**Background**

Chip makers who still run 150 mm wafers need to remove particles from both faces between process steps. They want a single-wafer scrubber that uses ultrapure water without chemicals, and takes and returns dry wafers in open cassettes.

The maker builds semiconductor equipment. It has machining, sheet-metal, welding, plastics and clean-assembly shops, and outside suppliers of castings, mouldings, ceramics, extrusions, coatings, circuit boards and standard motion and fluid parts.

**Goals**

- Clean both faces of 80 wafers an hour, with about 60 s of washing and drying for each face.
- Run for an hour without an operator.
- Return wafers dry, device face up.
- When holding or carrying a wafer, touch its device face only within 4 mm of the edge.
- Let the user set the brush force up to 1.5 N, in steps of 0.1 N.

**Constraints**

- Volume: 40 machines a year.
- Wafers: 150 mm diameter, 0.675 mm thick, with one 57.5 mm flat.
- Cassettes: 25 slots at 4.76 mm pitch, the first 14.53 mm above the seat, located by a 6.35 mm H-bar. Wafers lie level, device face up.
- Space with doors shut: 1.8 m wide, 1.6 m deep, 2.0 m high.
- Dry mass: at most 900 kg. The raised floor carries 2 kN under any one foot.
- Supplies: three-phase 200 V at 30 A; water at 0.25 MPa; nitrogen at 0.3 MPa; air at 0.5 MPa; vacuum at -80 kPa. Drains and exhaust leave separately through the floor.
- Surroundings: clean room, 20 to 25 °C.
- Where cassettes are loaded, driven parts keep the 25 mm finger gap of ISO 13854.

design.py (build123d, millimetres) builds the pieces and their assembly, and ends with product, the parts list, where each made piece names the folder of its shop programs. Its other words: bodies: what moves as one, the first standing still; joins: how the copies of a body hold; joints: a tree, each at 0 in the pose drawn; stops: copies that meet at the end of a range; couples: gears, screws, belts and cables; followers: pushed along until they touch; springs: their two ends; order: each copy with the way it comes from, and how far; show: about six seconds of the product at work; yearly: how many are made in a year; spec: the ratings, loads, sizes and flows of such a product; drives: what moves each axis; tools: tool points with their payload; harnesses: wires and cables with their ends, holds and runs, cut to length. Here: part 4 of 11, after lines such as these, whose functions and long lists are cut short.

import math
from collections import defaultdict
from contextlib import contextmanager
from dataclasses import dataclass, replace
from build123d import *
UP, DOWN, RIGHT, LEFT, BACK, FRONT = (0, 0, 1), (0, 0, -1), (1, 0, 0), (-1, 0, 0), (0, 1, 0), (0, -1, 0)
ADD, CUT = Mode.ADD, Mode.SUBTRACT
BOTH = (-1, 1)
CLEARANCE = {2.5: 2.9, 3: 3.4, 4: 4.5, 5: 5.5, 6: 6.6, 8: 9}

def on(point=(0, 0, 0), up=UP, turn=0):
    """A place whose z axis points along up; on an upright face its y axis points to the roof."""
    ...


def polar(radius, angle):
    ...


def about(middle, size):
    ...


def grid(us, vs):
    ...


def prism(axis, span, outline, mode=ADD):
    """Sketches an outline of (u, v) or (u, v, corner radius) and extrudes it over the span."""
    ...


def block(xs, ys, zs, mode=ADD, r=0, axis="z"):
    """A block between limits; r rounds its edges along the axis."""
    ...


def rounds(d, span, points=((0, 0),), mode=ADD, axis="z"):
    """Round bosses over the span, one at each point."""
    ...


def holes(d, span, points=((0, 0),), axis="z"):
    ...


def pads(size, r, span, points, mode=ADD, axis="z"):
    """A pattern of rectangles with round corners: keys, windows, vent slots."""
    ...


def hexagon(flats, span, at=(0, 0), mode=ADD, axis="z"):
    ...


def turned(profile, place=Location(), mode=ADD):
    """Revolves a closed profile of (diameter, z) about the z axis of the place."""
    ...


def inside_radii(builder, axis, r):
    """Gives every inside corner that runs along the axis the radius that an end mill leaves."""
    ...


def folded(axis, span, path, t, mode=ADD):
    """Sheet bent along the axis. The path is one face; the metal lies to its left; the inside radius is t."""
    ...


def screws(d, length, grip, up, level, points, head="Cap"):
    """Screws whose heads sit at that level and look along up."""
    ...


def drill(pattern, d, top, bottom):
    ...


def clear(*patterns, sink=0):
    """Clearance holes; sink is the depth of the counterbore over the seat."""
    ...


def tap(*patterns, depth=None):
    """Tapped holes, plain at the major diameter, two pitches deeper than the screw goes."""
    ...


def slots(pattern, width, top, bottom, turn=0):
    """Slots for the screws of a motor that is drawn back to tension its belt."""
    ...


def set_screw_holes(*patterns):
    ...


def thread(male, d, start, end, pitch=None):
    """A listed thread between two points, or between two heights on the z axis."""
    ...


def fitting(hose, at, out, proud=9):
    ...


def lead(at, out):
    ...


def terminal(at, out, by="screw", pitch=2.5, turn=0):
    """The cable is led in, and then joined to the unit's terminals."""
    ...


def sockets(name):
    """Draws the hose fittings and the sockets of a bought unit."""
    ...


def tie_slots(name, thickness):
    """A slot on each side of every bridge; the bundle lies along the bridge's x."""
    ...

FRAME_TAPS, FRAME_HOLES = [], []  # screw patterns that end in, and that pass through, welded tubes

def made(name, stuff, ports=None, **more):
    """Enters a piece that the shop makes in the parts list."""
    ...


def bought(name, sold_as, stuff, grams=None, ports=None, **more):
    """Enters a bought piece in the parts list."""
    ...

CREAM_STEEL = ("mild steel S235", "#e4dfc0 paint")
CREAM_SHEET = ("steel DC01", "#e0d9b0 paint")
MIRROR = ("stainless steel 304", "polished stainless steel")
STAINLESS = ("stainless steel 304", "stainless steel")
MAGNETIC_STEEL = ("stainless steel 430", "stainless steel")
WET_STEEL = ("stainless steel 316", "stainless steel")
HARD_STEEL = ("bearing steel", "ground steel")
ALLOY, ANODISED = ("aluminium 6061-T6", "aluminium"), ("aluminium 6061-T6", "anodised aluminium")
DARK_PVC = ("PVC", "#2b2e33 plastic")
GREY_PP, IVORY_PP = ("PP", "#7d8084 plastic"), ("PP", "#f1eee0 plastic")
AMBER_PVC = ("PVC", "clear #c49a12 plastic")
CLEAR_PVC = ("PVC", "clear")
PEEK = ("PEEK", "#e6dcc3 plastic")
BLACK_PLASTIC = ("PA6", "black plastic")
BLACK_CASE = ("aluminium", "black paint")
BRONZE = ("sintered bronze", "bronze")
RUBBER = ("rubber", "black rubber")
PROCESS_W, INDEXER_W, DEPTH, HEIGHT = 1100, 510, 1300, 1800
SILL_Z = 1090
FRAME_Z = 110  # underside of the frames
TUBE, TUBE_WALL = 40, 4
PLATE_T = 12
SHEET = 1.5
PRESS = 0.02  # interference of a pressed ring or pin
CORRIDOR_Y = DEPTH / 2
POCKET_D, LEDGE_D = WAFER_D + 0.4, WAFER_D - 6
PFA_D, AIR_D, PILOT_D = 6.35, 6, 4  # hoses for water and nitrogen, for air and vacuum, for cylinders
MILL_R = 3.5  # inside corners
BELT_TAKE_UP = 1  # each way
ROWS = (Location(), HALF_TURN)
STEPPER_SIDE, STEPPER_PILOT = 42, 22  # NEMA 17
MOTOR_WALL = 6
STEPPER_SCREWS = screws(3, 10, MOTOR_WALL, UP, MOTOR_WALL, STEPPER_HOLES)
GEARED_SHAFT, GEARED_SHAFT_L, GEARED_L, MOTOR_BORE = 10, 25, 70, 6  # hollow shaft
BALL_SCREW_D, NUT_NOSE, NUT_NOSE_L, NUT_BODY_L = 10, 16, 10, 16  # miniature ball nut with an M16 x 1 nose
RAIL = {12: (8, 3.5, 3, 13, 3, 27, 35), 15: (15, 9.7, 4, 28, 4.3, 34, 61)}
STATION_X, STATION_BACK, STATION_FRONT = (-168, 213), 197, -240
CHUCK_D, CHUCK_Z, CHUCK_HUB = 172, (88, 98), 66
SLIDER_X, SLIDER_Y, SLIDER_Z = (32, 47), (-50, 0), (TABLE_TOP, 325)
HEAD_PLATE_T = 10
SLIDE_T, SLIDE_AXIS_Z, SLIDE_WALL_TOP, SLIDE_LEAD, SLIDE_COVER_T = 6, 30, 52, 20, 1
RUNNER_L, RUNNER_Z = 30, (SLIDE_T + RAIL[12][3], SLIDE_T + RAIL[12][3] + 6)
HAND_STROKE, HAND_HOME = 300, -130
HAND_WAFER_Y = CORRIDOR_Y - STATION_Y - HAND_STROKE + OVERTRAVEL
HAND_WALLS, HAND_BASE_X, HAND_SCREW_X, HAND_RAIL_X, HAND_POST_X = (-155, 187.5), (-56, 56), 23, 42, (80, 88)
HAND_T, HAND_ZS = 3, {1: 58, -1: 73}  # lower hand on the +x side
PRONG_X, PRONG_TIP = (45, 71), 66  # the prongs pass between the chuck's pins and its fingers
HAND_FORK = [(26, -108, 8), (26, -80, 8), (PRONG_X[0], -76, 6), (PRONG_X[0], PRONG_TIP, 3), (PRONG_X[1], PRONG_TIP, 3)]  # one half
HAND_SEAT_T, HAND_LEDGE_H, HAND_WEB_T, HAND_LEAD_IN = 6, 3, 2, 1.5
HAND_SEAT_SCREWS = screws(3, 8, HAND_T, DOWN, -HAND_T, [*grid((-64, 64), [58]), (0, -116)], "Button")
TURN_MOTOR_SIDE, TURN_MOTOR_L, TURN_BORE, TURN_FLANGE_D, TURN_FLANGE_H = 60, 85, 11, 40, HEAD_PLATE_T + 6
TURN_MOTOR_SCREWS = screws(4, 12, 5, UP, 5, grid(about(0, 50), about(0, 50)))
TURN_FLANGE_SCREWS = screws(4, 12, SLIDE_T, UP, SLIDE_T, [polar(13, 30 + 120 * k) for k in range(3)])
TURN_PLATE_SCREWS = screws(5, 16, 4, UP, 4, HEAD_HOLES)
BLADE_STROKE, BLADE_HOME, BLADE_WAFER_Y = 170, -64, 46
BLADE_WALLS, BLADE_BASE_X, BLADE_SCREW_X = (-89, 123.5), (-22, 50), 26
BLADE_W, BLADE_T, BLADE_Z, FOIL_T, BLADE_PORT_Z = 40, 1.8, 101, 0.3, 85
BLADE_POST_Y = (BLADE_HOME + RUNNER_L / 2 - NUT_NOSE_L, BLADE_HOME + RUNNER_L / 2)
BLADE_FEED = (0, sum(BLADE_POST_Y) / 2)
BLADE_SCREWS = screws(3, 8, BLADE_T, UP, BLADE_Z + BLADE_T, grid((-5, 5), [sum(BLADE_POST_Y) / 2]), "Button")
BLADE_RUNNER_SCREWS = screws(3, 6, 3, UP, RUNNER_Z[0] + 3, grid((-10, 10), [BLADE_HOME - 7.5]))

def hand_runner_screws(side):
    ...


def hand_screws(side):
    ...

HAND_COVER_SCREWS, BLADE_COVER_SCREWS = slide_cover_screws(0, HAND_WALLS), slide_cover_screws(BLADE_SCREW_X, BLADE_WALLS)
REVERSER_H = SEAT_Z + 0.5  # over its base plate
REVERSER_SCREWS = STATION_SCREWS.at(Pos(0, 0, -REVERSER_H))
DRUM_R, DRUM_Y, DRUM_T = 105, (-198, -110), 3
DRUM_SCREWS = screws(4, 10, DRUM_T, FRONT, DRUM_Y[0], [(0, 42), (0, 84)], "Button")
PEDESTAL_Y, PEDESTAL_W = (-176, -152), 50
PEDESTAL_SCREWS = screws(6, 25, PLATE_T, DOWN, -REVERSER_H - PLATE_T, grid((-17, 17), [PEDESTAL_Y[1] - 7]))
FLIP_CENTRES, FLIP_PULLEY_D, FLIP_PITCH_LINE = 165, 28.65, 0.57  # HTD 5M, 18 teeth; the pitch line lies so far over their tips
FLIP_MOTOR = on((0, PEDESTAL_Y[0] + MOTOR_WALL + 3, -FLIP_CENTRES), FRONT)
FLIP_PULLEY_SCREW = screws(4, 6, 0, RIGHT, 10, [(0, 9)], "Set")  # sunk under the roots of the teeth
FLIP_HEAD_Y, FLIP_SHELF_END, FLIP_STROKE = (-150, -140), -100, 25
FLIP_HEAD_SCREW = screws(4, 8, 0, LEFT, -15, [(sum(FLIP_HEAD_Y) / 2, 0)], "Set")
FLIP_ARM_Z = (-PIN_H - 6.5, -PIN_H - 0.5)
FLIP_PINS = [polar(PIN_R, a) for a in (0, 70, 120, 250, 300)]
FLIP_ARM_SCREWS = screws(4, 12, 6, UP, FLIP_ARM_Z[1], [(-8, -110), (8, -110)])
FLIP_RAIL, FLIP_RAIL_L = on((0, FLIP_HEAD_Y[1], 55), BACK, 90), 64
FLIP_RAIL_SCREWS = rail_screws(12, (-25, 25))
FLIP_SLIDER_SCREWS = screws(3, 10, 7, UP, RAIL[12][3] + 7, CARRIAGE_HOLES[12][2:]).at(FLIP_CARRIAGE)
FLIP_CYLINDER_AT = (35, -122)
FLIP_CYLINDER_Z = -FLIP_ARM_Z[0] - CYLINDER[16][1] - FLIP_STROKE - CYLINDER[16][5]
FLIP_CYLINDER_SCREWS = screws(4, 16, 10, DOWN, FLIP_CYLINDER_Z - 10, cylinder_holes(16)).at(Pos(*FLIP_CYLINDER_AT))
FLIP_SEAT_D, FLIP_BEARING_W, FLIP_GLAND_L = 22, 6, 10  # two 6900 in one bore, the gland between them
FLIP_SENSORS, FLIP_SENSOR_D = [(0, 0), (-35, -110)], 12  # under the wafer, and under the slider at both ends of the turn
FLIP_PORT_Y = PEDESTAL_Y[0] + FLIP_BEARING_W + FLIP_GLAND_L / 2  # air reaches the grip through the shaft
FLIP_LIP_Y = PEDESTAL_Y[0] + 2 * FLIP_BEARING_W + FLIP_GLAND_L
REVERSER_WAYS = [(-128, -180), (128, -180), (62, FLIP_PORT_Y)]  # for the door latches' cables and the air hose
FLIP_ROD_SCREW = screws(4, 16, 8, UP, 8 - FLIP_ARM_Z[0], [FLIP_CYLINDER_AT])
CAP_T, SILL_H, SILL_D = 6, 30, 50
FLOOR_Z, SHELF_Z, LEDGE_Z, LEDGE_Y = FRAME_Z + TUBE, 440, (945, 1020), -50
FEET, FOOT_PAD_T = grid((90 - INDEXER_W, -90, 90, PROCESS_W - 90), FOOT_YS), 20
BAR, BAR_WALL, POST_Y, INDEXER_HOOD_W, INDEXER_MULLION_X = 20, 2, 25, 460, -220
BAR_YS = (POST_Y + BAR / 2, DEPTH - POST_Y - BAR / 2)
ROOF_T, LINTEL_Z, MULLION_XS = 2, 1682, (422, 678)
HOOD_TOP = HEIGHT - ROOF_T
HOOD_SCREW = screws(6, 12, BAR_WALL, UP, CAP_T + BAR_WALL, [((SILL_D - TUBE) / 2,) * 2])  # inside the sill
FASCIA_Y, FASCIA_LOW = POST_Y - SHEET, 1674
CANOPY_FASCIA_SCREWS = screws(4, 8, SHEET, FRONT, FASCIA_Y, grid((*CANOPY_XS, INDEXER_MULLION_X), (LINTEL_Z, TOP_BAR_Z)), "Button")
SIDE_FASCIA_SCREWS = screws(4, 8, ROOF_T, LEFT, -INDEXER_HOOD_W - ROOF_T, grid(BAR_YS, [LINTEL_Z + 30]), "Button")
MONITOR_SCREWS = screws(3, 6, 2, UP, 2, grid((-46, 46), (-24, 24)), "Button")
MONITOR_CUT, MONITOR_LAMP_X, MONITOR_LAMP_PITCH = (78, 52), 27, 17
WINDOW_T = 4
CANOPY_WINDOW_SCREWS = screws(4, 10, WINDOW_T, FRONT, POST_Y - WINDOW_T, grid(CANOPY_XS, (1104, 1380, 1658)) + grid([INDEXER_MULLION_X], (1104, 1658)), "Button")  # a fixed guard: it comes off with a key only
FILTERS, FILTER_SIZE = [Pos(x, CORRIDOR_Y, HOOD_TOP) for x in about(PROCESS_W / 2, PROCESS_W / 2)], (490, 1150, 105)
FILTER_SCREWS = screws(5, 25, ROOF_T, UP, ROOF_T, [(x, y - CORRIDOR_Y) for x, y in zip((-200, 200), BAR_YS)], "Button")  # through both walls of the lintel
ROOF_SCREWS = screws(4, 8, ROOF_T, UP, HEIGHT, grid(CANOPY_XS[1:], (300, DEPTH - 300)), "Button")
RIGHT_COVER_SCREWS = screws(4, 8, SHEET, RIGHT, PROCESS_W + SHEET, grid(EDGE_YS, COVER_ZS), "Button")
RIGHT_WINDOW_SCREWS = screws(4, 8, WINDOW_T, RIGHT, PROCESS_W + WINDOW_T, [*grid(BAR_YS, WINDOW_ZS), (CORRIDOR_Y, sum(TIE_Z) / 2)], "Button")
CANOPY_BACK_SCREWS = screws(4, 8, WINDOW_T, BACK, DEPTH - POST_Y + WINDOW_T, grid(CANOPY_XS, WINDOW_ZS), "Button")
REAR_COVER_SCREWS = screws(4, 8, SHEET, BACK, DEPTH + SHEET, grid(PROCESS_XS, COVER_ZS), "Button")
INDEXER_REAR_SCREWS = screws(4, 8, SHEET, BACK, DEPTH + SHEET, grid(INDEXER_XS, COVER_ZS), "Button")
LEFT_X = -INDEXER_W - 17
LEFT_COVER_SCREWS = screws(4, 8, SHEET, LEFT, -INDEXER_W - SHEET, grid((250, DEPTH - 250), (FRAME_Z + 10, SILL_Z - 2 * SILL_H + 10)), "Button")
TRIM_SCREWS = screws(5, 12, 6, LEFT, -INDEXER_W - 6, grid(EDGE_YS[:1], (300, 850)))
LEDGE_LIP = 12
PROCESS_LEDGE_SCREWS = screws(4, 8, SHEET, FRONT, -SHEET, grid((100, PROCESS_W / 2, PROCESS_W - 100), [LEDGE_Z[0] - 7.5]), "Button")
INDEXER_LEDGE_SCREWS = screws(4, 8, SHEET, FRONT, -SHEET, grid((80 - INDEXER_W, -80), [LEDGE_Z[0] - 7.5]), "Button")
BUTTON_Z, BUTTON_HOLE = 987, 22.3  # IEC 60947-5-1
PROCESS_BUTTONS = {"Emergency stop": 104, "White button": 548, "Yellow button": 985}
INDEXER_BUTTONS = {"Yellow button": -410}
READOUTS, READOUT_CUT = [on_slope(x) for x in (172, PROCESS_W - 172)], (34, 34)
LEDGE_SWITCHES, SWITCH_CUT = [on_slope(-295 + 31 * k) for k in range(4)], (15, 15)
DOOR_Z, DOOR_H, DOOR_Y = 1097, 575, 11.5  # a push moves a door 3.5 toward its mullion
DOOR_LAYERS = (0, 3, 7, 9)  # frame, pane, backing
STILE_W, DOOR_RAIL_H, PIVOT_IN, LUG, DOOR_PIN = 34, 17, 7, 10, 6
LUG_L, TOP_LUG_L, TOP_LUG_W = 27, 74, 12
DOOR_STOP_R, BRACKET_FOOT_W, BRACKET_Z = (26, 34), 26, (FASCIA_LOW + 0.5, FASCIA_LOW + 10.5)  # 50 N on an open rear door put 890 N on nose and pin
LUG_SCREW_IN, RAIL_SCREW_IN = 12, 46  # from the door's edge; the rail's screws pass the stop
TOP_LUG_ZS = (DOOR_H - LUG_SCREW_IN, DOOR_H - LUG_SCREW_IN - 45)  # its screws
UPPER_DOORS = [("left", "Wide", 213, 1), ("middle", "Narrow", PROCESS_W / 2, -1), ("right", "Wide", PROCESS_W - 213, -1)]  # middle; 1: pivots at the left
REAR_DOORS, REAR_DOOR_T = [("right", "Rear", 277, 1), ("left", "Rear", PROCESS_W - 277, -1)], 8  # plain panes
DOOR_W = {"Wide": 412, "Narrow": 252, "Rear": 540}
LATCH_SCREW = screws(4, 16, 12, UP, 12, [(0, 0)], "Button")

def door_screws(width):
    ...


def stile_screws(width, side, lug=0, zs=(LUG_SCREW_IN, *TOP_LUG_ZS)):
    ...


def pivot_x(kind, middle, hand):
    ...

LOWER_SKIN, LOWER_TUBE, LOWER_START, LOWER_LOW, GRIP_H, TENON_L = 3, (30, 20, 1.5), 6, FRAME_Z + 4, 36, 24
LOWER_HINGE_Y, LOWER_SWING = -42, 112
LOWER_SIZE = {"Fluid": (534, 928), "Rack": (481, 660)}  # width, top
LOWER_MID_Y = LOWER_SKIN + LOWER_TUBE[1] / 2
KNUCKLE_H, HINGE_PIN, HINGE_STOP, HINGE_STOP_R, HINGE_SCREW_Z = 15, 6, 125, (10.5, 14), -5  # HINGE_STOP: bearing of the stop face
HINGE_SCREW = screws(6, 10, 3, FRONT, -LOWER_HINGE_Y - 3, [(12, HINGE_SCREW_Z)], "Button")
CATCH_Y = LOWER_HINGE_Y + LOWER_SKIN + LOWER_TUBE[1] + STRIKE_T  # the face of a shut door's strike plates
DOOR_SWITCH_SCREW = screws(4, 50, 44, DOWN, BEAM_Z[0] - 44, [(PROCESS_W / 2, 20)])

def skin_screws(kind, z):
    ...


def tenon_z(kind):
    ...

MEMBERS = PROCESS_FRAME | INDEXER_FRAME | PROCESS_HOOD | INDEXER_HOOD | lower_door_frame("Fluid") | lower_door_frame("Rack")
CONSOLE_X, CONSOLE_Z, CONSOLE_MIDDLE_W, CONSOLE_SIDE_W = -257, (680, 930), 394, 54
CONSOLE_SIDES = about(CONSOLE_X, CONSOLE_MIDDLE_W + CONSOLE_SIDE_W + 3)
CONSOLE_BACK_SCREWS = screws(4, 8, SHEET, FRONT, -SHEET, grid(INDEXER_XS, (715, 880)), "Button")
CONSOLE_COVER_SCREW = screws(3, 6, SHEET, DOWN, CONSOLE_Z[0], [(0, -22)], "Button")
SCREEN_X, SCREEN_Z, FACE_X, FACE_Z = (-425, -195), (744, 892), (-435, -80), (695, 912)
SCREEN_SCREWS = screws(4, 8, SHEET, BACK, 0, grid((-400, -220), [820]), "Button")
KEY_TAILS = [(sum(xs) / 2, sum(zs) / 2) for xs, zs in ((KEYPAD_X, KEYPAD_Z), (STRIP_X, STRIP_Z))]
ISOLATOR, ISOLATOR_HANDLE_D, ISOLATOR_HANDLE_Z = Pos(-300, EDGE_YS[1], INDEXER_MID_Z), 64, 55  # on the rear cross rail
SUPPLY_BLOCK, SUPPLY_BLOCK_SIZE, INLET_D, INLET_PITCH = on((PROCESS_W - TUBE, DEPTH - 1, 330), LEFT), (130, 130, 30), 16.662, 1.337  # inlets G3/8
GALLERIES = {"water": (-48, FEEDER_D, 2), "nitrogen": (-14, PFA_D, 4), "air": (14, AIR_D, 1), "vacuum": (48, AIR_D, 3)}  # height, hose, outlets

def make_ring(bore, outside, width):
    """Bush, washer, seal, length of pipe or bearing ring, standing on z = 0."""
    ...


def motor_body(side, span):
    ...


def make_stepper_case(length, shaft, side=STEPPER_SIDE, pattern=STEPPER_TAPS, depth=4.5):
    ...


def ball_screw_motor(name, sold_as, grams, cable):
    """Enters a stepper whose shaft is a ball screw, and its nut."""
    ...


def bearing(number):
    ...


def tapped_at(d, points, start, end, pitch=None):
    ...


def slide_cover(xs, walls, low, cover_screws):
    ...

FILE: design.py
@made("Hand slide cover", MIRROR)
def make_hand_slide_cover():
    with BuildPart() as cover:
        slide_cover(HAND_BASE_X, HAND_WALLS, RUNNER_Z[1] + 2, HAND_COVER_SCREWS)
    return cover.part


@made("Blade slide cover", MIRROR)
def make_blade_slide_cover():
    with BuildPart() as cover:
        slide_cover(BLADE_BASE_X, BLADE_WALLS, 2, BLADE_COVER_SCREWS)
        block((-11, 11), (BLADE_HOME, BLADE_WALLS[1] + 1), about(SLIDE_WALL_TOP, 4), CUT, r=1)
    return cover.part


def nut_thread(x, home):
    return [thread(False, NUT_NOSE, (x, home + RUNNER_L / 2 - NUT_NOSE_L, SLIDE_AXIS_Z), (x, home + RUNNER_L / 2, SLIDE_AXIS_Z), 1)]


def runner_lug(xs, screw_x, home):
    ys = (home + RUNNER_L / 2 - NUT_NOSE_L, home + RUNNER_L / 2)
    block(xs, ys, (RUNNER_Z[0], SLIDE_AXIS_Z + 12))
    holes(NUT_NOSE, ys, [(screw_x, SLIDE_AXIS_Z)], "y")


@made("Lower hand runner", ALLOY, threads=nut_thread(HAND_SCREW_X, HAND_HOME))
@made("Upper hand runner", ALLOY, threads=nut_thread(-HAND_SCREW_X, HAND_HOME))
def make_hand_runner(side):
    """It leaves under the cover's edge and rises outside the other hand's wafer."""
    (inner, outer), (low, high), top = HAND_POST_X, RUNNER_Z, HAND_ZS[side]
    with BuildPart() as runner:
        prism("y", about(HAND_HOME, RUNNER_L), [(side * x, *rest) for x, *rest in ((34, low), (outer, low), (outer, top), (inner, top), (inner, high), (34, high))])
        runner_lug((side * (HAND_SCREW_X - 12), side * HAND_RAIL_X), side * HAND_SCREW_X, HAND_HOME)
        clear(hand_runner_screws(side), sink=3)
        tap(hand_screws(side))
    return runner.part


@made("Blade runner", ALLOY, threads=[*nut_thread(BLADE_SCREW_X, BLADE_HOME), thread(False, 5, *[(x, BLADE_FEED[1], BLADE_PORT_Z) for x in (-9, -3)])])
def make_blade_runner():
    with BuildPart() as runner:
        block((-15, 15), about(BLADE_HOME, RUNNER_L), RUNNER_Z)
        runner_lug((0, BLADE_SCREW_X + 12), BLADE_SCREW_X, BLADE_HOME)
        block((-9, 9), BLADE_POST_Y, (RUNNER_Z[0], BLADE_Z))
        inside_radii(runner, "y", 4.5)
        holes(2.5, (BLADE_PORT_Z - 1, BLADE_Z), [BLADE_FEED])
        holes(5, (-9, 2), [(BLADE_FEED[1], BLADE_PORT_Z)], "x")
        clear(BLADE_RUNNER_SCREWS, sink=3)
        tap(BLADE_SCREWS)
    return runner.part


def other_half(outline):
    return [(-x, *rest) for x, *rest in outline[::-1]]


@made("Hand", ALLOY)
def make_hand():
    """Round the wafer's centre. The notch passes round the blade; the upper hand is turned over."""
    heel, tab = about(HAND_HOME - HAND_WAFER_Y, RUNNER_L)
    half = [*HAND_FORK, (PRONG_X[1], -95, 8), (25, -140, 8)]
    with BuildPart() as hand:
        prism("z", about(0, HAND_T), [*half, (25, tab + 30, 8), (HAND_POST_X[1], tab), (HAND_POST_X[1], heel), (-25, heel, 8), *other_half(half)])
        clear(HAND_SEAT_SCREWS.at(Pos(0, 0, HAND_T / 2)), hand_screws(1).seen_from(Pos(0, HAND_WAFER_Y, HAND_ZS[1] + HAND_T / 2)))
    return hand.part


@made("Hand seat", PEEK)
def make_hand_seat():
    """Wafer pocket 150: four arcs of one ledge carry the wafer's rim, and a chamfer leads it in."""
    half, top = [*HAND_FORK, (PRONG_X[1], -72, 8), (36, -124, 8)], HAND_SEAT_T
    with BuildPart() as seat:
        prism("z", (0, top), half + other_half(half))
        turned([(0, HAND_WEB_T), (LEDGE_D, HAND_WEB_T), (LEDGE_D, HAND_LEDGE_H), (POCKET_D, HAND_LEDGE_H), (POCKET_D, top - HAND_LEAD_IN), (POCKET_D + 2 * HAND_LEAD_IN, top), (0, top)], mode=CUT)
        tap(HAND_SEAT_SCREWS, depth=top)
    return seat.part


def blade_outline(span):
    half = [(10, BLADE_POST_Y[0], 2), (BLADE_W / 2, BLADE_POST_Y[1] + 20, 8), (BLADE_W / 2, BLADE_WAFER_Y + 45, 8)]
    prism("z", span, half + [(-x, y, r) for x, y, r in half[::-1]])
    clear(BLADE_SCREWS.seen_from(Pos(0, 0, BLADE_Z)))


@made("Index blade", ("ceramic Al2O3", "#f3efe2 ceramic"))
def make_index_blade():
    """A groove in its underside, closed by the foil, leads the vacuum to a shallow cup under the wafer."""
    with BuildPart() as blade:
        blade_outline((FOIL_T, BLADE_T))
        block((-1.5, 1.5), (BLADE_FEED[1] - 1.5, BLADE_WAFER_Y + 1.5), (FOIL_T, FOIL_T + 0.5), CUT, r=1)
        holes(2, (FOIL_T, BLADE_T), [(0, BLADE_WAFER_Y)])
        pads((24, 40), 10, (BLADE_T - 0.3, BLADE_T), [(0, BLADE_WAFER_Y + 10)], CUT)
    return blade.part


@made("Blade foil", STAINLESS)
def make_blade_foil():
    with BuildPart() as foil:
        blade_outline((0, FOIL_T))
        holes(2.5, (0, FOIL_T), [BLADE_FEED])
    return foil.part


@bought("Blade elbow", "extended push-in elbow M5 for 4 tube", ("brass", "nickel"), 9, {"hose": fitting(PILOT_D, (0, -4, 24), FRONT)}, threads=[thread(True, 5, 0, -5)])
def make_blade_elbow():
    with BuildPart() as elbow:
        turned([(2.5, -5), (5, -5), (5, 0), (9, 0), (9, 29), (0, 29), (0, 26), (2.5, 26)])
        sockets("Blade elbow")
        holes(2.5, (-6, 0), [(0, 24)], "y")
    return elbow.part


@made("Turn plate", ALLOY)
def make_turn_plate():
    with BuildPart() as plate:
        block((-34, SLIDER_X[1]), (SLIDER_Y[0], 34), (0, HEAD_PLATE_T), r=4)
        holes(TURN_FLANGE_D + 10, (0, HEAD_PLATE_T))
        clear(TURN_PLATE_SCREWS, TURN_MOTOR_SCREWS, sink=6)
    return plate.part


TURN_MOTOR = "hollow-shaft stepper motor, frame 60, with absolute encoder, strain wave reducer 50:1 and output flange on crossed rollers, 24 V 2 A, 5 N m"


@bought("Turn motor case", TURN_MOTOR, BLACK_CASE, 950, {"cable": lead((18, -18, -TURN_MOTOR_L), DOWN)}, threads=TURN_MOTOR_SCREWS.threads(9))
def make_turn_motor_case():
    with BuildPart() as case:
        block(about(0, TURN_MOTOR_SIDE), about(0, TURN_MOTOR_SIDE), (-35, 0), r=3)
        motor_body(TURN_MOTOR_SIDE - 4, (-TURN_MOTOR_L, -35))
        holes(TURN_BORE + 3, (-TURN_MOTOR_L, 0))
        rounds(TURN_FLANGE_D + 10, (0, 4))
        holes(TURN_FLANGE_D + 0.2, (-10.2, 4))
        tap(TURN_MOTOR_SCREWS, depth=9)
    return case.part


@bought("Turn motor shaft", TURN_MOTOR, HARD_STEEL, 250, threads=TURN_FLANGE_SCREWS.at(Pos(0, 0, TURN_FLANGE_H)).threads(8))
def make_turn_motor_shaft():
    with BuildPart() as flange:
        rounds(TURN_FLANGE_D, (-10, TURN_FLANGE_H))
        holes(TURN_BORE, (-10, TURN_FLANGE_H))
        tap(TURN_FLANGE_SCREWS.at(Pos(0, 0, TURN_FLANGE_H)), depth=8)
    return flange.part


ball_screw_motor("Hand motor", "stepper motor NEMA 17 with absolute encoder and ball screw 10 x 20, 348 long, 24 V 1.3 A, 0.26 N m", (230, 220), terminal((0, -STEPPER_SIDE / 2 - 3, -28), UP, "solder", 1.4))
ball_screw_motor("Blade motor", "stepper motor NEMA 17 with absolute encoder and ball screw 10 x 20, 218 long, 24 V 1.3 A, 0.26 N m", (230, 140), lead((0, -STEPPER_SIDE / 2, -28), FRONT))
bought("Screw tip bush", "sintered bush 10 x 14 x 6", BRONZE)


def make_hand_motor_case():
    with BuildPart() as case:
        add(make_stepper_case(34, BALL_SCREW_D))
        block((-8, 8), (-STEPPER_SIDE / 2 - 6, -STEPPER_SIDE / 2), (-34, -28))  # cable outlet
    return case.part


# ---- Reverser


@made("Reverser plate", ALLOY, threads=tapped_at(FLIP_SENSOR_D, FLIP_SENSORS, -REVERSER_H, -REVERSER_H - PLATE_T, 1))
def make_reverser_plate():
    through = (-REVERSER_H - PLATE_T, -REVERSER_H)
    with BuildPart() as plate:
        block((-145, 145), (STATION_FRONT, STATION_BACK), through)
        block((-31, 31), (DRUM_Y[0] + 2, PEDESTAL_Y[0] + 10), through, CUT, r=7)
        holes(20, through, REVERSER_WAYS)
        holes(FLIP_SENSOR_D, through, FLIP_SENSORS)
        clear(REVERSER_SCREWS, sink=6)
        clear(PEDESTAL_SCREWS)
    return plate.part


@bought("Reverser sensor", "laser distance sensor M12 x 1, 30 to 200 mm, class 1, 24 V, with its lock nut", STAINLESS, 25, {"cable": lead((0, 0, -36), DOWN)}, threads=[thread(True, FLIP_SENSOR_D, -PLATE_T, 1, 1)])
def make_reverser_sensor():
    """One sees that a wafer lies level in the jaws, the other that the jaw is open or shut."""
    with BuildPart() as sensor:
        turned([(0, -36), (6, -36), (6, -32), (FLIP_SENSOR_D, -32), (FLIP_SENSOR_D, 1), (0, 1)])
        hexagon(17, (-PLATE_T - 4, -PLATE_T))
    return sensor.part


@made("Reverser pedestal", ALLOY, threads=[thread(False, 5, *[(PEDESTAL_W / 2 - depth, FLIP_PORT_Y, 0) for depth in (0, 8)])])
def make_reverser_pedestal():
    """Bearing block; its tongue carries the motor under the plate, its brow the hood."""
    (front, back), brow, tongue, low = PEDESTAL_Y, DRUM_Y[0] + DRUM_T, PEDESTAL_Y[0] + 9, -FLIP_CENTRES - 24
    with BuildPart() as pedestal:
        prism("x", about(0, PEDESTAL_W), [(front, low), (tongue, low), (tongue, -REVERSER_H), (back, -REVERSER_H), (back, 92), (brow, 92), (brow, 32), (front, 32)])
        holes(FLIP_SEAT_D - 4, PEDESTAL_Y, axis="y")
        holes(FLIP_SEAT_D - PRESS / 2, (front, FLIP_LIP_Y), axis="y")
        holes(5, (PEDESTAL_W / 2 - 8, PEDESTAL_W / 2), [(FLIP_PORT_Y, 0)], "x")
        holes(2, (0, PEDESTAL_W / 2), [(FLIP_PORT_Y, 0)], "x")
        holes(STEPPER_PILOT + 2 * BELT_TAKE_UP, (front, tongue), [(0, -FLIP_CENTRES)], "y")
        for width, span in ((3.4, (0, -MOTOR_WALL)), (6, (3, 0))):
            slots(STEPPER_SCREWS.at(FLIP_MOTOR), width, *span, turn=90)
        tap(PEDESTAL_SCREWS, DRUM_SCREWS)
    return pedestal.part


@made("Reverser shaft", WET_STEEL, threads=[thread(False, 5, *[(0, FLIP_HEAD_Y[1] - depth, 0) for depth in (0, 6.5)])])
def make_reverser_shaft():
    """Its tapered end leads the bearings and the gland's O-rings on."""
    end, seat = PEDESTAL_Y[0] - 17, GEARED_SHAFT + PRESS / 2
    with BuildPart() as shaft:
        turned([(0, end), (seat - 1, end), (seat, end + 1.5), (seat, FLIP_LIP_Y), (13, FLIP_LIP_Y), (13, FLIP_LIP_Y + 1), (14.98, FLIP_LIP_Y + 1), (14.98, FLIP_HEAD_Y[1]), (0, FLIP_HEAD_Y[1])], on(up=BACK))
        holes(5, (FLIP_HEAD_Y[1] - 8, FLIP_HEAD_Y[1]), axis="y")
        holes(3, (FLIP_PORT_Y - 2, FLIP_HEAD_Y[1]), axis="y")
        holes(2, (0, seat), [(FLIP_PORT_Y, 0)], "x")
        block((4, 6), (end, PEDESTAL_Y[0] - 0.5), (-6, 6), CUT)
        block((-9, -7), FLIP_HEAD_Y, (-6, 6), CUT)
    return shaft.part


@made("Reverser head", ALLOY)
def make_reverser_head():
    low, right, shelf, top = FLIP_CYLINDER_Z - 10, FLIP_CYLINDER_AT[0] + 16, FLIP_ARM_Z[0], FLIP_RAIL.position.Z + FLIP_RAIL_L / 2
    with BuildPart() as head:
        block((-16, 16), FLIP_HEAD_Y, (low, top))
        block((-16, 16), (FLIP_HEAD_Y[0], FLIP_HEAD_Y[1] + 12), (top, top + 5))  # stop for the carriage
        prism("y", (FLIP_HEAD_Y[0], FLIP_SHELF_END), [(-16, low), (right, low), (right, FLIP_CYLINDER_Z), (16, FLIP_CYLINDER_Z), (16, shelf), (-16, shelf)])
        holes(15, FLIP_HEAD_Y, axis="y")
        set_screw_holes(FLIP_HEAD_SCREW)
        clear(FLIP_CYLINDER_SCREWS)
        tap(FLIP_ARM_SCREWS, FLIP_RAIL_SCREWS.at(FLIP_RAIL))
    return head.part


@made("Reverser slider", ALLOY)
def make_reverser_slider():
    face, low = FLIP_HEAD_Y[1] + RAIL[12][3], -FLIP_ARM_Z[0]
    with BuildPart() as slider:
        block((-15, 15), (face, face + 7), (low, low + 32))
        block(about(0, 2 * FLIP_CYLINDER_AT[0] + 14), (face, FLIP_SHELF_END), (low, low + 8))
        clear(FLIP_SLIDER_SCREWS, FLIP_ROD_SCREW)
        tap(FLIP_ARM_SCREWS.at(Rot(0, 180, 0)), depth=8)
    return slider.part


@made("Reverser arm", ALLOY, threads=tapped_at(5, FLIP_PINS, FLIP_ARM_Z[1], FLIP_ARM_Z[0]))
def make_reverser_arm():
    with BuildPart() as arm:
        rounds(CHUCK_D, FLIP_ARM_Z)
        block((-15, 15), (-118, -70), FLIP_ARM_Z)
        holes(138, FLIP_ARM_Z)
        block((-15, 15), (0, CHUCK_D), FLIP_ARM_Z, CUT)
        holes(5, FLIP_ARM_Z, FLIP_PINS)
        clear(FLIP_ARM_SCREWS)
    return arm.part


def drum_outline(radius, span, mode=ADD):
    rounds(2 * radius, span, mode=mode, axis="y")
    block(about(0, 2 * radius), span, (-REVERSER_H, 0), mode)


@made("Reverser hood face", IVORY_PP)
def make_reverser_hood_face():
    with BuildPart() as face:
        drum_outline(DRUM_R, (DRUM_Y[0], DRUM_Y[0] + DRUM_T / 2))
        drum_outline(DRUM_R - DRUM_T - 0.2, (DRUM_Y[0], DRUM_Y[0] + DRUM_T))  # this step locates the hood for welding
        clear(DRUM_SCREWS)
    return face.part


@made("Reverser hood", IVORY_PP)
def make_reverser_hood():
    span = (DRUM_Y[0] + DRUM_T / 2, DRUM_Y[1])
    with BuildPart() as hood:
        drum_outline(DRUM_R, span)
        drum_outline(DRUM_R - DRUM_T, span, CUT)
    return hood.part


bearing(6900)
bought("Reverser pulley", "timing pulley HTD 5M, 18 teeth, 15 mm belt, no hub, bore 10, one set screw", ALLOY, 25, threads=FLIP_PULLEY_SCREW.threads(5))
bought("Reverser belt", "timing belt HTD 5M, 15 wide, 420 long", RUBBER, 24, flexible=True)


# ---- Frames and hoods
for _name, _member in MEMBERS.items():
    made(_name, _member.stuff)


def make_member(name):
    """A sawn tube along z, drilled for every screw that meets one of its copies."""
    (w, h, wall), length = MEMBERS[name].section, MEMBERS[name].length

    def meeting(pattern, depth):
        seen = [s for place in PLACES[name] for s in pattern.seen_from(place).seats]
        points = [(s * Pos(0, 0, -depth - 0.5)).position for s in seen]
        return replace(pattern, seats=tuple({tuple(round(c, 2) for c in p): s for s, p in zip(seen, points) if abs(p.X) < w / 2 and abs(p.Y) < h / 2 and 0 < p.Z < length}.values()))

    with BuildPart() as tube:
        with BuildSketch():
            RectangleRounded(w, h, wall + 1)
            RectangleRounded(w - 2 * wall, h - 2 * wall, 1, mode=CUT)
        extrude(amount=length)
        for p in FRAME_TAPS:
            through_both_walls = p.length - p.grip > max(w, h)
            tap(meeting(p, p.grip), depth=None if through_both_walls else wall + 1)
        clear(*[meeting(p, 0) for p in FRAME_HOLES], sink=TUBE)
        if name == "Hood sill":
            drill(meeting(DOOR_SOCKETS, 0), DOOR_PIN + 0.1, 0, -wall)
    return tube.part


DOOR_SOCKETS = screws(DOOR_PIN, 4, 0, UP, SILL_Z, [(pivot_x(*door[1:]), DOOR_Y - LUG / 2) for door in UPPER_DOORS]).at(*ROWS)


@made("Post cap", CREAM_STEEL)
def make_post_cap():
    with BuildPart() as cap:
        block(about(0, TUBE), about(0, TUBE), (0, CAP_T), r=TUBE_WALL + 1)
        tap(HOOD_SCREW)
    return cap.part


@made("Foot pad", CREAM_STEEL)
def make_foot_pad():
    return make_ring(16, 32, FOOT_PAD_T)


@bought("Levelling foot", "stainless machine foot M16, base 80, 106 high, with its lock nut", STAINLESS, 440, threads=[thread(True, 16, FRAME_Z - FOOT_PAD_T, 106)])
def make_levelling_foot():
    with BuildPart() as foot:
        turned([(0, 0), (80, 0), (80, 4), (30, 14), (20, 26), (16, 26), (16, 106), (0, 106)])
        hexagon(24, (26, 35))
        hexagon(24, (FRAME_Z - FOOT_PAD_T - 8, FRAME_Z - FOOT_PAD_T))
    return foot.part


# ---- Fascias, windows, covers


def flat_panel(xs, ys, zs, *patterns):
    with BuildPart() as panel:
        block(xs, ys, zs)
        clear(*patterns)
    return panel.part


@made("Front fascia", MIRROR)
@made("Rear fascia", MIRROR)
def make_fascia(doors, monitors, *patterns):
    with BuildPart() as fascia:
        block((1, PROCESS_W), (FASCIA_Y, POST_Y), (FASCIA_LOW, HEIGHT), r=2, axis="y")
        pads((BRACKET_FOOT_W + 8, 2 * (BRACKET_Z[1] + 4 - FASCIA_LOW)), 2, (FASCIA_Y, POST_Y), [(pivot_x(*door[1:]), FASCIA_LOW) for door in doors], CUT, "y")  # for the door brackets and their welds
        clear(*patterns)
        tap(MONITOR_SCREWS.at(*monitors))
        cut_outs(MONITOR_CUT, monitors)
    return fascia.part


def cut_outs(size, places):
    if places:
        with Locations(*places):
            Box(*size, 10, mode=CUT)


@made("Canopy fascia", MIRROR)
def make_canopy_fascia():
    return flat_panel((-INDEXER_HOOD_W - SHEET, -1), (FASCIA_Y, POST_Y), (FASCIA_LOW, HEIGHT), CANOPY_FASCIA_SCREWS)


@made("Canopy window", AMBER_PVC)
def make_canopy_window():
    return flat_panel((-INDEXER_HOOD_W, -1), (POST_Y - WINDOW_T, POST_Y), (SILL_Z + 1, FASCIA_LOW - 2), CANOPY_WINDOW_SCREWS)


@made("Canopy back", AMBER_PVC)
def make_canopy_back():
    return flat_panel((-INDEXER_HOOD_W, -1), (DEPTH - POST_Y, DEPTH - POST_Y + WINDOW_T), (SILL_Z + 1, HEIGHT), CANOPY_BACK_SCREWS)


@made("Canopy roof", MIRROR)
def make_canopy_roof():
    """The room's clean air falls through its slots. It is folded down as the fascia of the loading side."""
    left, low = -INDEXER_HOOD_W, FASCIA_LOW + ROOF_T
    with BuildPart() as roof:
        folded("y", (POST_Y, DEPTH - POST_Y), [(left + 15, low), (left, low), (left, HOOD_TOP), (-1, HOOD_TOP)], ROOF_T)
        for y in BAR_YS:  # the bends stop at the posts
            block(about(left, 40), about(y, BAR + 2), (FASCIA_LOW, low + 3), CUT)
            block(about(left, 6), about(y, BAR + 2), (HOOD_TOP - 3, HEIGHT), CUT)
        pads((180, 40), 8, (HOOD_TOP, HEIGHT), grid(about(-INDEXER_HOOD_W / 2, 200), [CORRIDOR_Y + 60 * k for k in range(-9, 10)]), CUT)
        clear(ROOF_SCREWS, SIDE_FASCIA_SCREWS)
    return roof.part


@bought("Fan filter unit", "slim fan filter unit 490 x 1150 x 105, ULPA, 200 V 120 W, flanged", STAINLESS, 25000,
        {"mains": lead((0, FILTER_SIZE[1] / 2, -50), BACK), "monitor": lead((0, -FILTER_SIZE[1] / 2, -75), FRONT)})
def make_fan_filter_unit():
    width, length, height = FILTER_SIZE
    with BuildPart() as unit:
        block(about(0, PROCESS_W / 2 - 1), about(0, DEPTH - 2 * POST_Y), (0, ROOF_T))
        block(about(0, width), about(0, length), (-height, 0))
        block(about(0, width - 30), about(0, length - 30), (-height, 4 - height), CUT)
        for y in about(0, length / 2):
            for d in range(80, 300, 40):  # fan guards
                turned([(d, -6), (d + 26, -6), (d + 26, ROOF_T), (d, ROOF_T)], Pos(0, y), CUT)
        clear(FILTER_SCREWS)
    return unit.part


FILTER_MONITOR = "fan filter monitor 24 V with pressure readout and three lamps"


@bought("Monitor case", FILTER_MONITOR, ("aluminium", "polished stainless steel"), 180, {"cable": lead((0, 0.5 - MONITOR_CUT[1] / 2, -26), FRONT)})
def make_monitor_case():
    with BuildPart() as case:
        block((-51, 51), (-30, 30), (0, 2), r=2)
        block(about(0, MONITOR_CUT[0] - 1), about(0, MONITOR_CUT[1] - 1), (-30, 0))
        pads((12, 14), 1, (2, 12), [(MONITOR_LAMP_X, k * MONITOR_LAMP_PITCH) for k in (-1, 0, 1)])
        clear(MONITOR_SCREWS)
    return case.part


def make_keys(size, r, height, points):
    with BuildPart() as keys:
        pads(size, r, height, points)
    return keys.part


bought("Monitor readout", FILTER_MONITOR, BLACK_PLASTIC)


def cover(axis, span, face, inward, top, pattern):
    """A sheet against the frame, with its lower edge folded under the base rail."""
    path = [(face + 15 * inward, FRAME_Z - 1), (face, FRAME_Z - 1), (face, top)]
    with BuildPart() as sheet:
        folded(axis, span, path[::inward], SHEET)
        clear(pattern)
    return sheet.part


@made("Right cover", MIRROR)
def make_right_cover():
    return cover("y", (0, DEPTH), PROCESS_W, -1, SILL_Z - 1, RIGHT_COVER_SCREWS)


@made("Rear cover", MIRROR)
def make_rear_cover():
    with BuildPart() as sheet:
        add(cover("x", (1, PROCESS_W), DEPTH, -1, SILL_Z - SILL_H, REAR_COVER_SCREWS))
        block(about(PROCESS_W, 36), about(DEPTH, 36), about(FRAME_Z, 8), CUT)  # room for the right cover's fold
        holes(24, (DEPTH, DEPTH + SHEET), [(SUPPLY_BLOCK.position.X - SUPPLY_BLOCK_SIZE[2] / 2, SUPPLY_BLOCK.position.Z + z) for z, *_ in GALLERIES.values()], "y")
    return sheet.part


@made("Indexer rear cover", MIRROR)
def make_indexer_rear_cover():
    with BuildPart() as sheet:
        add(cover("x", (LEFT_X, -1), DEPTH, -1, SILL_Z - SILL_H, INDEXER_REAR_SCREWS))
        pads((100, 5), 2, (DEPTH, DEPTH + SHEET), grid([-INDEXER_W / 2 + 120 * k for k in (-1, 0, 1)], [z + 14 * k for z in (190, 500) for k in range(6)]), CUT, "y")  # vents
        holes(ISOLATOR_HANDLE_D + 3, (DEPTH, DEPTH + SHEET), [(ISOLATOR.position.X, ISOLATOR.position.Z + ISOLATOR_HANDLE_Z)], "y")
    return sheet.part


@made("Right window", AMBER_PVC)
def make_right_window():
    return flat_panel((PROCESS_W, PROCESS_W + WINDOW_T), (FASCIA_Y, DEPTH - FASCIA_Y), (SILL_Z, HEIGHT), RIGHT_WINDOW_SCREWS)


@made("Left cover", MIRROR)
def make_left_cover():
    low, top, face = FRAME_Z, SILL_Z - 2 * SILL_H + 18, LEFT_X + SHEET
    with BuildPart() as sheet:
        folded("y", (TUBE + 2, DEPTH - 1), [(-INDEXER_W, low), (-INDEXER_W, low + 22), (face, low + 22), (face, top - 20), (-INDEXER_W, top - 20), (-INDEXER_W, top)], SHEET)
        clear(LEFT_COVER_SCREWS)
    return sheet.part


@made("Corner trim", ("aluminium 6061-T6", "polished aluminium"))
def make_corner_trim():
    with BuildPart() as trim:
        prism("x", (LEFT_X + 2, -INDEXER_W), [(LEDGE_Y, FRAME_Z), (TUBE, FRAME_Z), (TUBE, SILL_Z), (0, SILL_Z, 3), (0, SILL_Z - SILL_H, 5), (LEDGE_Y, LEDGE_Z[1], 3)])
        clear(TRIM_SCREWS, sink=10)
    return trim.part

def ledge(xs, buttons, pattern):
    low, high = LEDGE_Z
    folded("x", xs, [(-1, SILL_Z - SILL_H - 0.8), (LEDGE_Y, high), (LEDGE_Y, low), (-SHEET, low), (-SHEET, low - LEDGE_LIP)], SHEET)
    holes(BUTTON_HOLE, (LEDGE_Y, LEDGE_Y + SHEET), grid(buttons.values(), [BUTTON_Z]), "y")
    clear(pattern)


@made("Process ledge", MIRROR)
def make_process_ledge():
    with BuildPart() as sheet:
        ledge((2, PROCESS_W), PROCESS_BUTTONS, PROCESS_LEDGE_SCREWS)
        cut_outs(READOUT_CUT, READOUTS)
    return sheet.part


@made("Ledge end", MIRROR)
def make_ledge_end():
    with BuildPart() as end:
        prism("x", (0, SHEET), [(-1, SILL_Z - SILL_H - 0.8), (LEDGE_Y, LEDGE_Z[1], 3), (LEDGE_Y, LEDGE_Z[0], 3), (-1, LEDGE_Z[0])])
    return end.part


@made("Indexer ledge", MIRROR)
def make_indexer_ledge():
    with BuildPart() as sheet:
        ledge((1 - INDEXER_W, -2), INDEXER_BUTTONS, INDEXER_LEDGE_SCREWS)
        cut_outs(SWITCH_CUT, LEDGE_SWITCHES)
    return sheet.part


def make_button_body(bezel, rim):
    with BuildPart() as body:
        turned([(0, -40), (19, -40), (19, -14), (22, -14), (22, 0), (bezel, 0), (bezel, rim - 1), (bezel - 2, rim), (bezel - 5, rim), (bezel - 7, 3), (0, 3)])
    return body.part


def make_button_cap(d, height, neck):
    with BuildPart() as cap:
        turned([(0, 3), (neck, 3), (neck, height - 7), (d, height - 6), (d, height - 3), (d - 5, height - 1), (d / 2, height), (0, height)])
    return cap.part


def make_push_button():
    with BuildPart() as button:
        add([make_button_body(47, 7), make_button_cap(38, 11, 37)])
    return button.part


EMERGENCY_STOP = "emergency stop with guard ring, 40 head, twist release, 2 NC"
for _name, _sold_as, _finish in (("Emergency stop", EMERGENCY_STOP, "#f0cd14 plastic"), ("White button", "lit push button 38, white, 24 V", "#cfd6f2 plastic"), ("Yellow button", "push button 38, yellow, 24 V", "#f0c814 plastic")):
    bought(_name, _sold_as, ("PA6", _finish), ports={"cable": terminal((0, 9.5, -33), BACK)}, threads=[thread(True, 22, 0, -14, 1)])
bought("Emergency stop cap", EMERGENCY_STOP, ("PC", "#a3121c plastic"))
bought("Button nut", "panel ring nut M22 x 1", BLACK_PLASTIC, threads=[thread(False, 22, 0, 5, 1)])


def make_snap_in(face, cut, depth, wall, proud=3, window=None):
    """A small instrument whose barbs catch behind the panel."""
    with BuildPart() as unit:
        block(about(0, face[0]), about(0, face[1]), (0, proud), r=1.5)
        block(about(0, cut[0] - 0.2), about(0, cut[1] - 0.2), (-depth, 0))
        for s in BOTH:
            prism("y", (-3, 3), [(s * (cut[0] / 2 - 1), -wall), (s * (cut[0] / 2 + 0.5), -wall), (s * (cut[0] / 2 - 1), -wall - 7)])
        if window:
            block(about(0, window[0]), about(face[1] / 8, window[1]), (proud - 0.6, proud), CUT)
    return unit.part


BACK_LUGS = {"cable": terminal((0, 0, -20), DOWN, "solder")}
bought("Ledge readout", "exhaust pressure readout 24 V, snap-in", ("ABS", "#e9e8d8 plastic"), ports=BACK_LUGS)
bought("White switch", "lit square switch 18, white, 24 V, snap-in", ("PC", "#e8e6dc plastic"), ports=BACK_LUGS)
bought("Red switch", "lit square switch 18, red, 24 V, snap-in", ("PC", "#7a2626 plastic"), ports=BACK_LUGS)


# ---- Upper doors


def make_door_layer(kind, layer):
    """Layer 0 is the frame, 1 the pane, 2 the tapped backing."""
    width, ys = DOOR_W[kind], DOOR_LAYERS[layer : layer + 2]
    with BuildPart() as sheet:
        block(about(0, width), ys, (0, DOOR_H))
        if layer != 1:
            block(about(0, width - 2 * STILE_W), ys, (DOOR_RAIL_H, DOOR_H - DOOR_RAIL_H), CUT)
        (tap if layer == 2 else clear)(door_screws(width), *[stile_screws(width, side) for side in BOTH])
    return sheet.part


for _kind in ("Wide", "Narrow"):
    made(f"{_kind} door frame", ("aluminium 5052-H32", "#b4b9c2 paint"))
    made(f"{_kind} door pane", AMBER_PVC)
    made(f"{_kind} door backing", MAGNETIC_STEEL)


@made("Rear door", AMBER_PVC)
def make_rear_door():
    width = DOOR_W["Rear"]
    with BuildPart() as pane:
        block(about(0, width), (0, REAR_DOOR_T), (0, DOOR_H))
        for side in BOTH:
            tap(replace(stile_screws(width, side, zs=[LUG_SCREW_IN]), grip=0))
            clear(replace(stile_screws(width, side, zs=TOP_LUG_ZS), grip=REAR_DOOR_T))
    return pane.part


@made("Lug nut plate", STAINLESS)
def make_lug_nut_plate():
    """Behind a rear door, it takes the screws of the top lug"""
    with BuildPart() as plate:
        block(about(0, 2 * PIVOT_IN), (0, 2), (TOP_LUG_ZS[1] - 10, TOP_LUG_ZS[0] + 10), r=2, axis="y")
        holes(4, (0, 2), grid([0], TOP_LUG_ZS), "y")
    return plate.part


@made("Push strip", ("PVC", "#b4b9c6 plastic"))
def make_push_strip():
    with BuildPart() as strip:
        block(about(0, STILE_W - 4), (-2, 0), (22, DOOR_H - 28), r=8, axis="y")
    return strip.part


@made("Door lug", STAINLESS)
def make_door_lug():
    """From its screw; the pin points down."""
    end = SILL_Z - DOOR_Z - LUG_SCREW_IN
    with BuildPart() as lug:
        block(about(0, LUG), about(0, LUG), (end, end + LUG_L))
        rounds(DOOR_PIN, (end - 4, end))
        holes(CLEARANCE[4], about(0, LUG), axis="y")
    return lug.part


@made("Top door lug", STAINLESS)
def make_top_door_lug():
    """Its pin bears the load of the door's stop; the long heel keeps the pull on its screws near that load."""
    top = FASCIA_LOW - DOOR_Z
    with BuildPart() as lug:
        block(about(0, TOP_LUG_W), about(0, LUG), (top - TOP_LUG_L, top))
        rounds(DOOR_PIN, (top, top + 6))
        holes(CLEARANCE[4], about(0, LUG), grid([0], TOP_LUG_ZS), "y")
    return lug.part


@made("Door bracket", STAINLESS)
def make_door_bracket():
    """Its foot is welded to the lintel. It takes the upper pin, and its nose stops the open door."""
    axis_y, (low, _) = DOOR_Y - LUG / 2, BRACKET_Z
    near, far = (axis_y - r for r in DOOR_STOP_R)
    half = [(LUG / 2, far), (BRACKET_FOOT_W / 2, axis_y), (BRACKET_FOOT_W / 2, POST_Y)]
    with BuildPart() as bracket:
        prism("z", BRACKET_Z, half + [(-x, y) for x, y in half[::-1]])
        block(about(0, LUG), (far, near), (low - 9, low))
        holes(DOOR_PIN + 0.1, BRACKET_Z, [(0, axis_y)])
    return bracket.part


@bought("Door latch", "magnetic push latch whose plunger works an interlock switch 24 V", BLACK_PLASTIC, ports={"cable": lead((0, -22, 6), FRONT)})
def make_door_latch():
    with BuildPart() as latch:
        block(about(0, BAR + 2 * (POST_Y - DOOR_Y - DOOR_LAYERS[3])), (-22, 22), (0, LATCH_SCREW.grip), r=2)
        clear(LATCH_SCREW)
    return latch.part


bought("Strike plate", "self-adhesive strike plate 14 x 30 x 1", MAGNETIC_STEEL)


# ---- Lower doors


@made("Fluid door pane", CLEAR_PVC)
@made("Rack door skin", ("aluminium 5052-H32", "polished aluminium"))
def make_lower_door_skin(kind):
    width, top = LOWER_SIZE[kind]
    return flat_panel(about(0, width), (0, LOWER_SKIN), (LOWER_LOW, top - GRIP_H), skin_screws(kind, tenon_z(kind)), skin_screws(kind, LOWER_LOW + 15))


def grip_profile(kind, height):
    top, back = LOWER_SIZE[kind][1], LOWER_SKIN + LOWER_TUBE[1]
    return [(0, top - height), (back, top - height), (back, top - 12, 2), (6, top, 2), (0, top, 2)]


@made("Fluid door grip", DARK_PVC)
@made("Rack door grip", DARK_PVC)
def make_lower_door_grip(kind):
    """The top rail; its tenons sit in the stiles."""
    (width, top), (w, t, wall) = LOWER_SIZE[kind], LOWER_TUBE
    low = top - GRIP_H
    with BuildPart() as grip:
        prism("x", about(0, width), grip_profile(kind, GRIP_H))
        pads((w - 2 * wall - 0.4, t - 2 * wall - 0.4), 2, (low - TENON_L, low), grid(about(0, width - w), [LOWER_MID_Y]))
        drill(skin_screws(kind, tenon_z(kind)), CLEARANCE[3], 0, -LOWER_SKIN - t)
    return grip.part


@made("Left hinge bracket", STAINLESS)
@made("Right hinge bracket", STAINLESS)
def make_hinge_bracket(pin_way):
    """From the face that the knuckle runs on; the end of its raised arm stops the door."""
    back, (inner, outer) = -LOWER_HINGE_Y, [polar(r, HINGE_STOP) for r in HINGE_STOP_R]
    arm = [(2, 13), (2, back - 3, MILL_R), (22, back - 3), (22, back), (outer[0], back), outer]
    with BuildPart() as bracket:
        prism("z", (-KNUCKLE_H, 0), [(outer[0], -5, 4.5), (5, -5, 4.9), (5, 5, 2), (2, 11, MILL_R), *arm])
        prism("z", (0, 8), [inner, *arm])
        rounds(HINGE_PIN - 0.1, (0, 10))
        clear(HINGE_SCREW)
        if pin_way < 0:
            mirror(about=Plane.XY, mode=Mode.REPLACE)
    return bracket.part


@made("Hinge knuckle", STAINLESS)
def make_hinge_knuckle():
    span, nose, reach = about(0, KNUCKLE_H), HINGE_STOP + LOWER_SWING, HINGE_STOP_R[1]
    with BuildPart() as knuckle:
        prism("z", span, [(LOWER_START, -2, 3), (LOWER_START, 18), (3, 18), (3, 5, 3.2), (-5, 5, 4.5), (-5, -5 * math.tan(math.radians(nose)), MILL_R), polar(reach, nose), polar(reach, nose + 25)])
        holes(HINGE_PIN, span)
    return knuckle.part


@bought("Door catch", "magnetic door catch 14 x 30", ("PA6", "#4b5057 plastic"))
def make_door_catch():
    with BuildPart() as catch:
        block((-7, 7), (-15, 15), (-10, -CATCH_Y - 10), r=2)
        holes(CLEARANCE[4], (-10, 0))
        holes(8, (0, 10))
    return catch.part


@bought("Door switch", "twin door switch 24 V with magnetic catch", ("PA6", "#ecebdc plastic"), ports={"cable": lead((0, -18, -20), FRONT)})
def make_door_switch():
    """Its face meets the strike plates of both fluid doors."""
    with BuildPart() as switch:
        block((-25, 25), (-18, DOOR_SWITCH_SCREW.seats[0].position.Y - CATCH_Y), (-DOOR_SWITCH_SCREW.grip, 0), r=3)
        holes(CLEARANCE[4], (-DOOR_SWITCH_SCREW.grip, 0))
    return switch.part


@bought("Disk pocket", "self-adhesive document pocket 170 x 120", ("PVC", "#e6e4de plastic"))
def make_disk_pocket():
    with BuildPart() as pocket:
        block((-85, 85), (-60, 60), (0, 30), r=5)
        block((-83, 83), (-58, 62), (2, 28), CUT, r=3)
    return pocket.part


# ---- Console


@made("Console back", CREAM_SHEET)
def make_console_back():
    low, top = CONSOLE_Z[0] + SHEET, CONSOLE_Z[1] - SHEET
    with BuildPart() as back:
        folded("x", (4 - INDEXER_W, -6), [(-38, low), (0, low), (0, top), (-38, top)], SHEET)
        holes(40, (-SHEET, 0), [(-130, 800)], "y")  # cables
        tie_slots("Console back", SHEET)
        clear(CONSOLE_BACK_SCREWS, SCREEN_SCREWS)
        tap(CONSOLE_COVER_SCREW.at(*[Pos(x, 0) for x in (CONSOLE_X, *CONSOLE_SIDES)]))
    return back.part


@made("Console cover", MIRROR)
@made("Console side cover", MIRROR)
def make_console_cover(width):
    low, top = CONSOLE_Z
    with BuildPart() as sheet:
        folded("x", about(0, width), [(-8, top), (LEDGE_Y, top), (LEDGE_Y, low), (-8, low)], SHEET)
        if width == CONSOLE_MIDDLE_W:
            block([x - CONSOLE_X for x in SCREEN_X], (LEDGE_Y, LEDGE_Y + SHEET), SCREEN_Z, CUT)
            holes(10, (LEDGE_Y, LEDGE_Y + SHEET), [(x - CONSOLE_X, z) for x, z in KEY_TAILS], "y")
        clear(CONSOLE_COVER_SCREW)
    return sheet.part


@made("Console face", ("PC", "#3d4150 plastic"))
def make_console_face():
    with BuildPart() as face:
        block(FACE_X, (LEDGE_Y - 1, LEDGE_Y), FACE_Z, r=3, axis="y")
        block(SCREEN_X, (LEDGE_Y - 1, LEDGE_Y), SCREEN_Z, CUT, r=1.5, axis="y")
        holes(10, (LEDGE_Y - 1, LEDGE_Y), KEY_TAILS, "y")
    return face.part


@bought("Screen", "colour LCD 9 inch with bezel, 24 V 12 W", ("ABS", "#0b0b0e plastic"), 1100, {"cable": lead((SCREEN_X[1] + 5, -36, 808), RIGHT)}, threads=SCREEN_SCREWS.threads(8))
def make_screen():
    (left, right), (low, top) = SCREEN_X, SCREEN_Z
    with BuildPart() as screen:
        block((left - 5, right + 5), (LEDGE_Y + SHEET + 0.5, -SHEET), (low - 5, top + 5))
        block((left + 0.3, right - 0.3), (LEDGE_Y - 0.5, -SHEET), (low + 0.3, top - 0.3), r=1.5, axis="y")
        block((left + 17, right - 14), (LEDGE_Y - 0.5, LEDGE_Y), (low + 14, top - 10), CUT)
        tap(SCREEN_SCREWS, depth=8)
    return screen.part
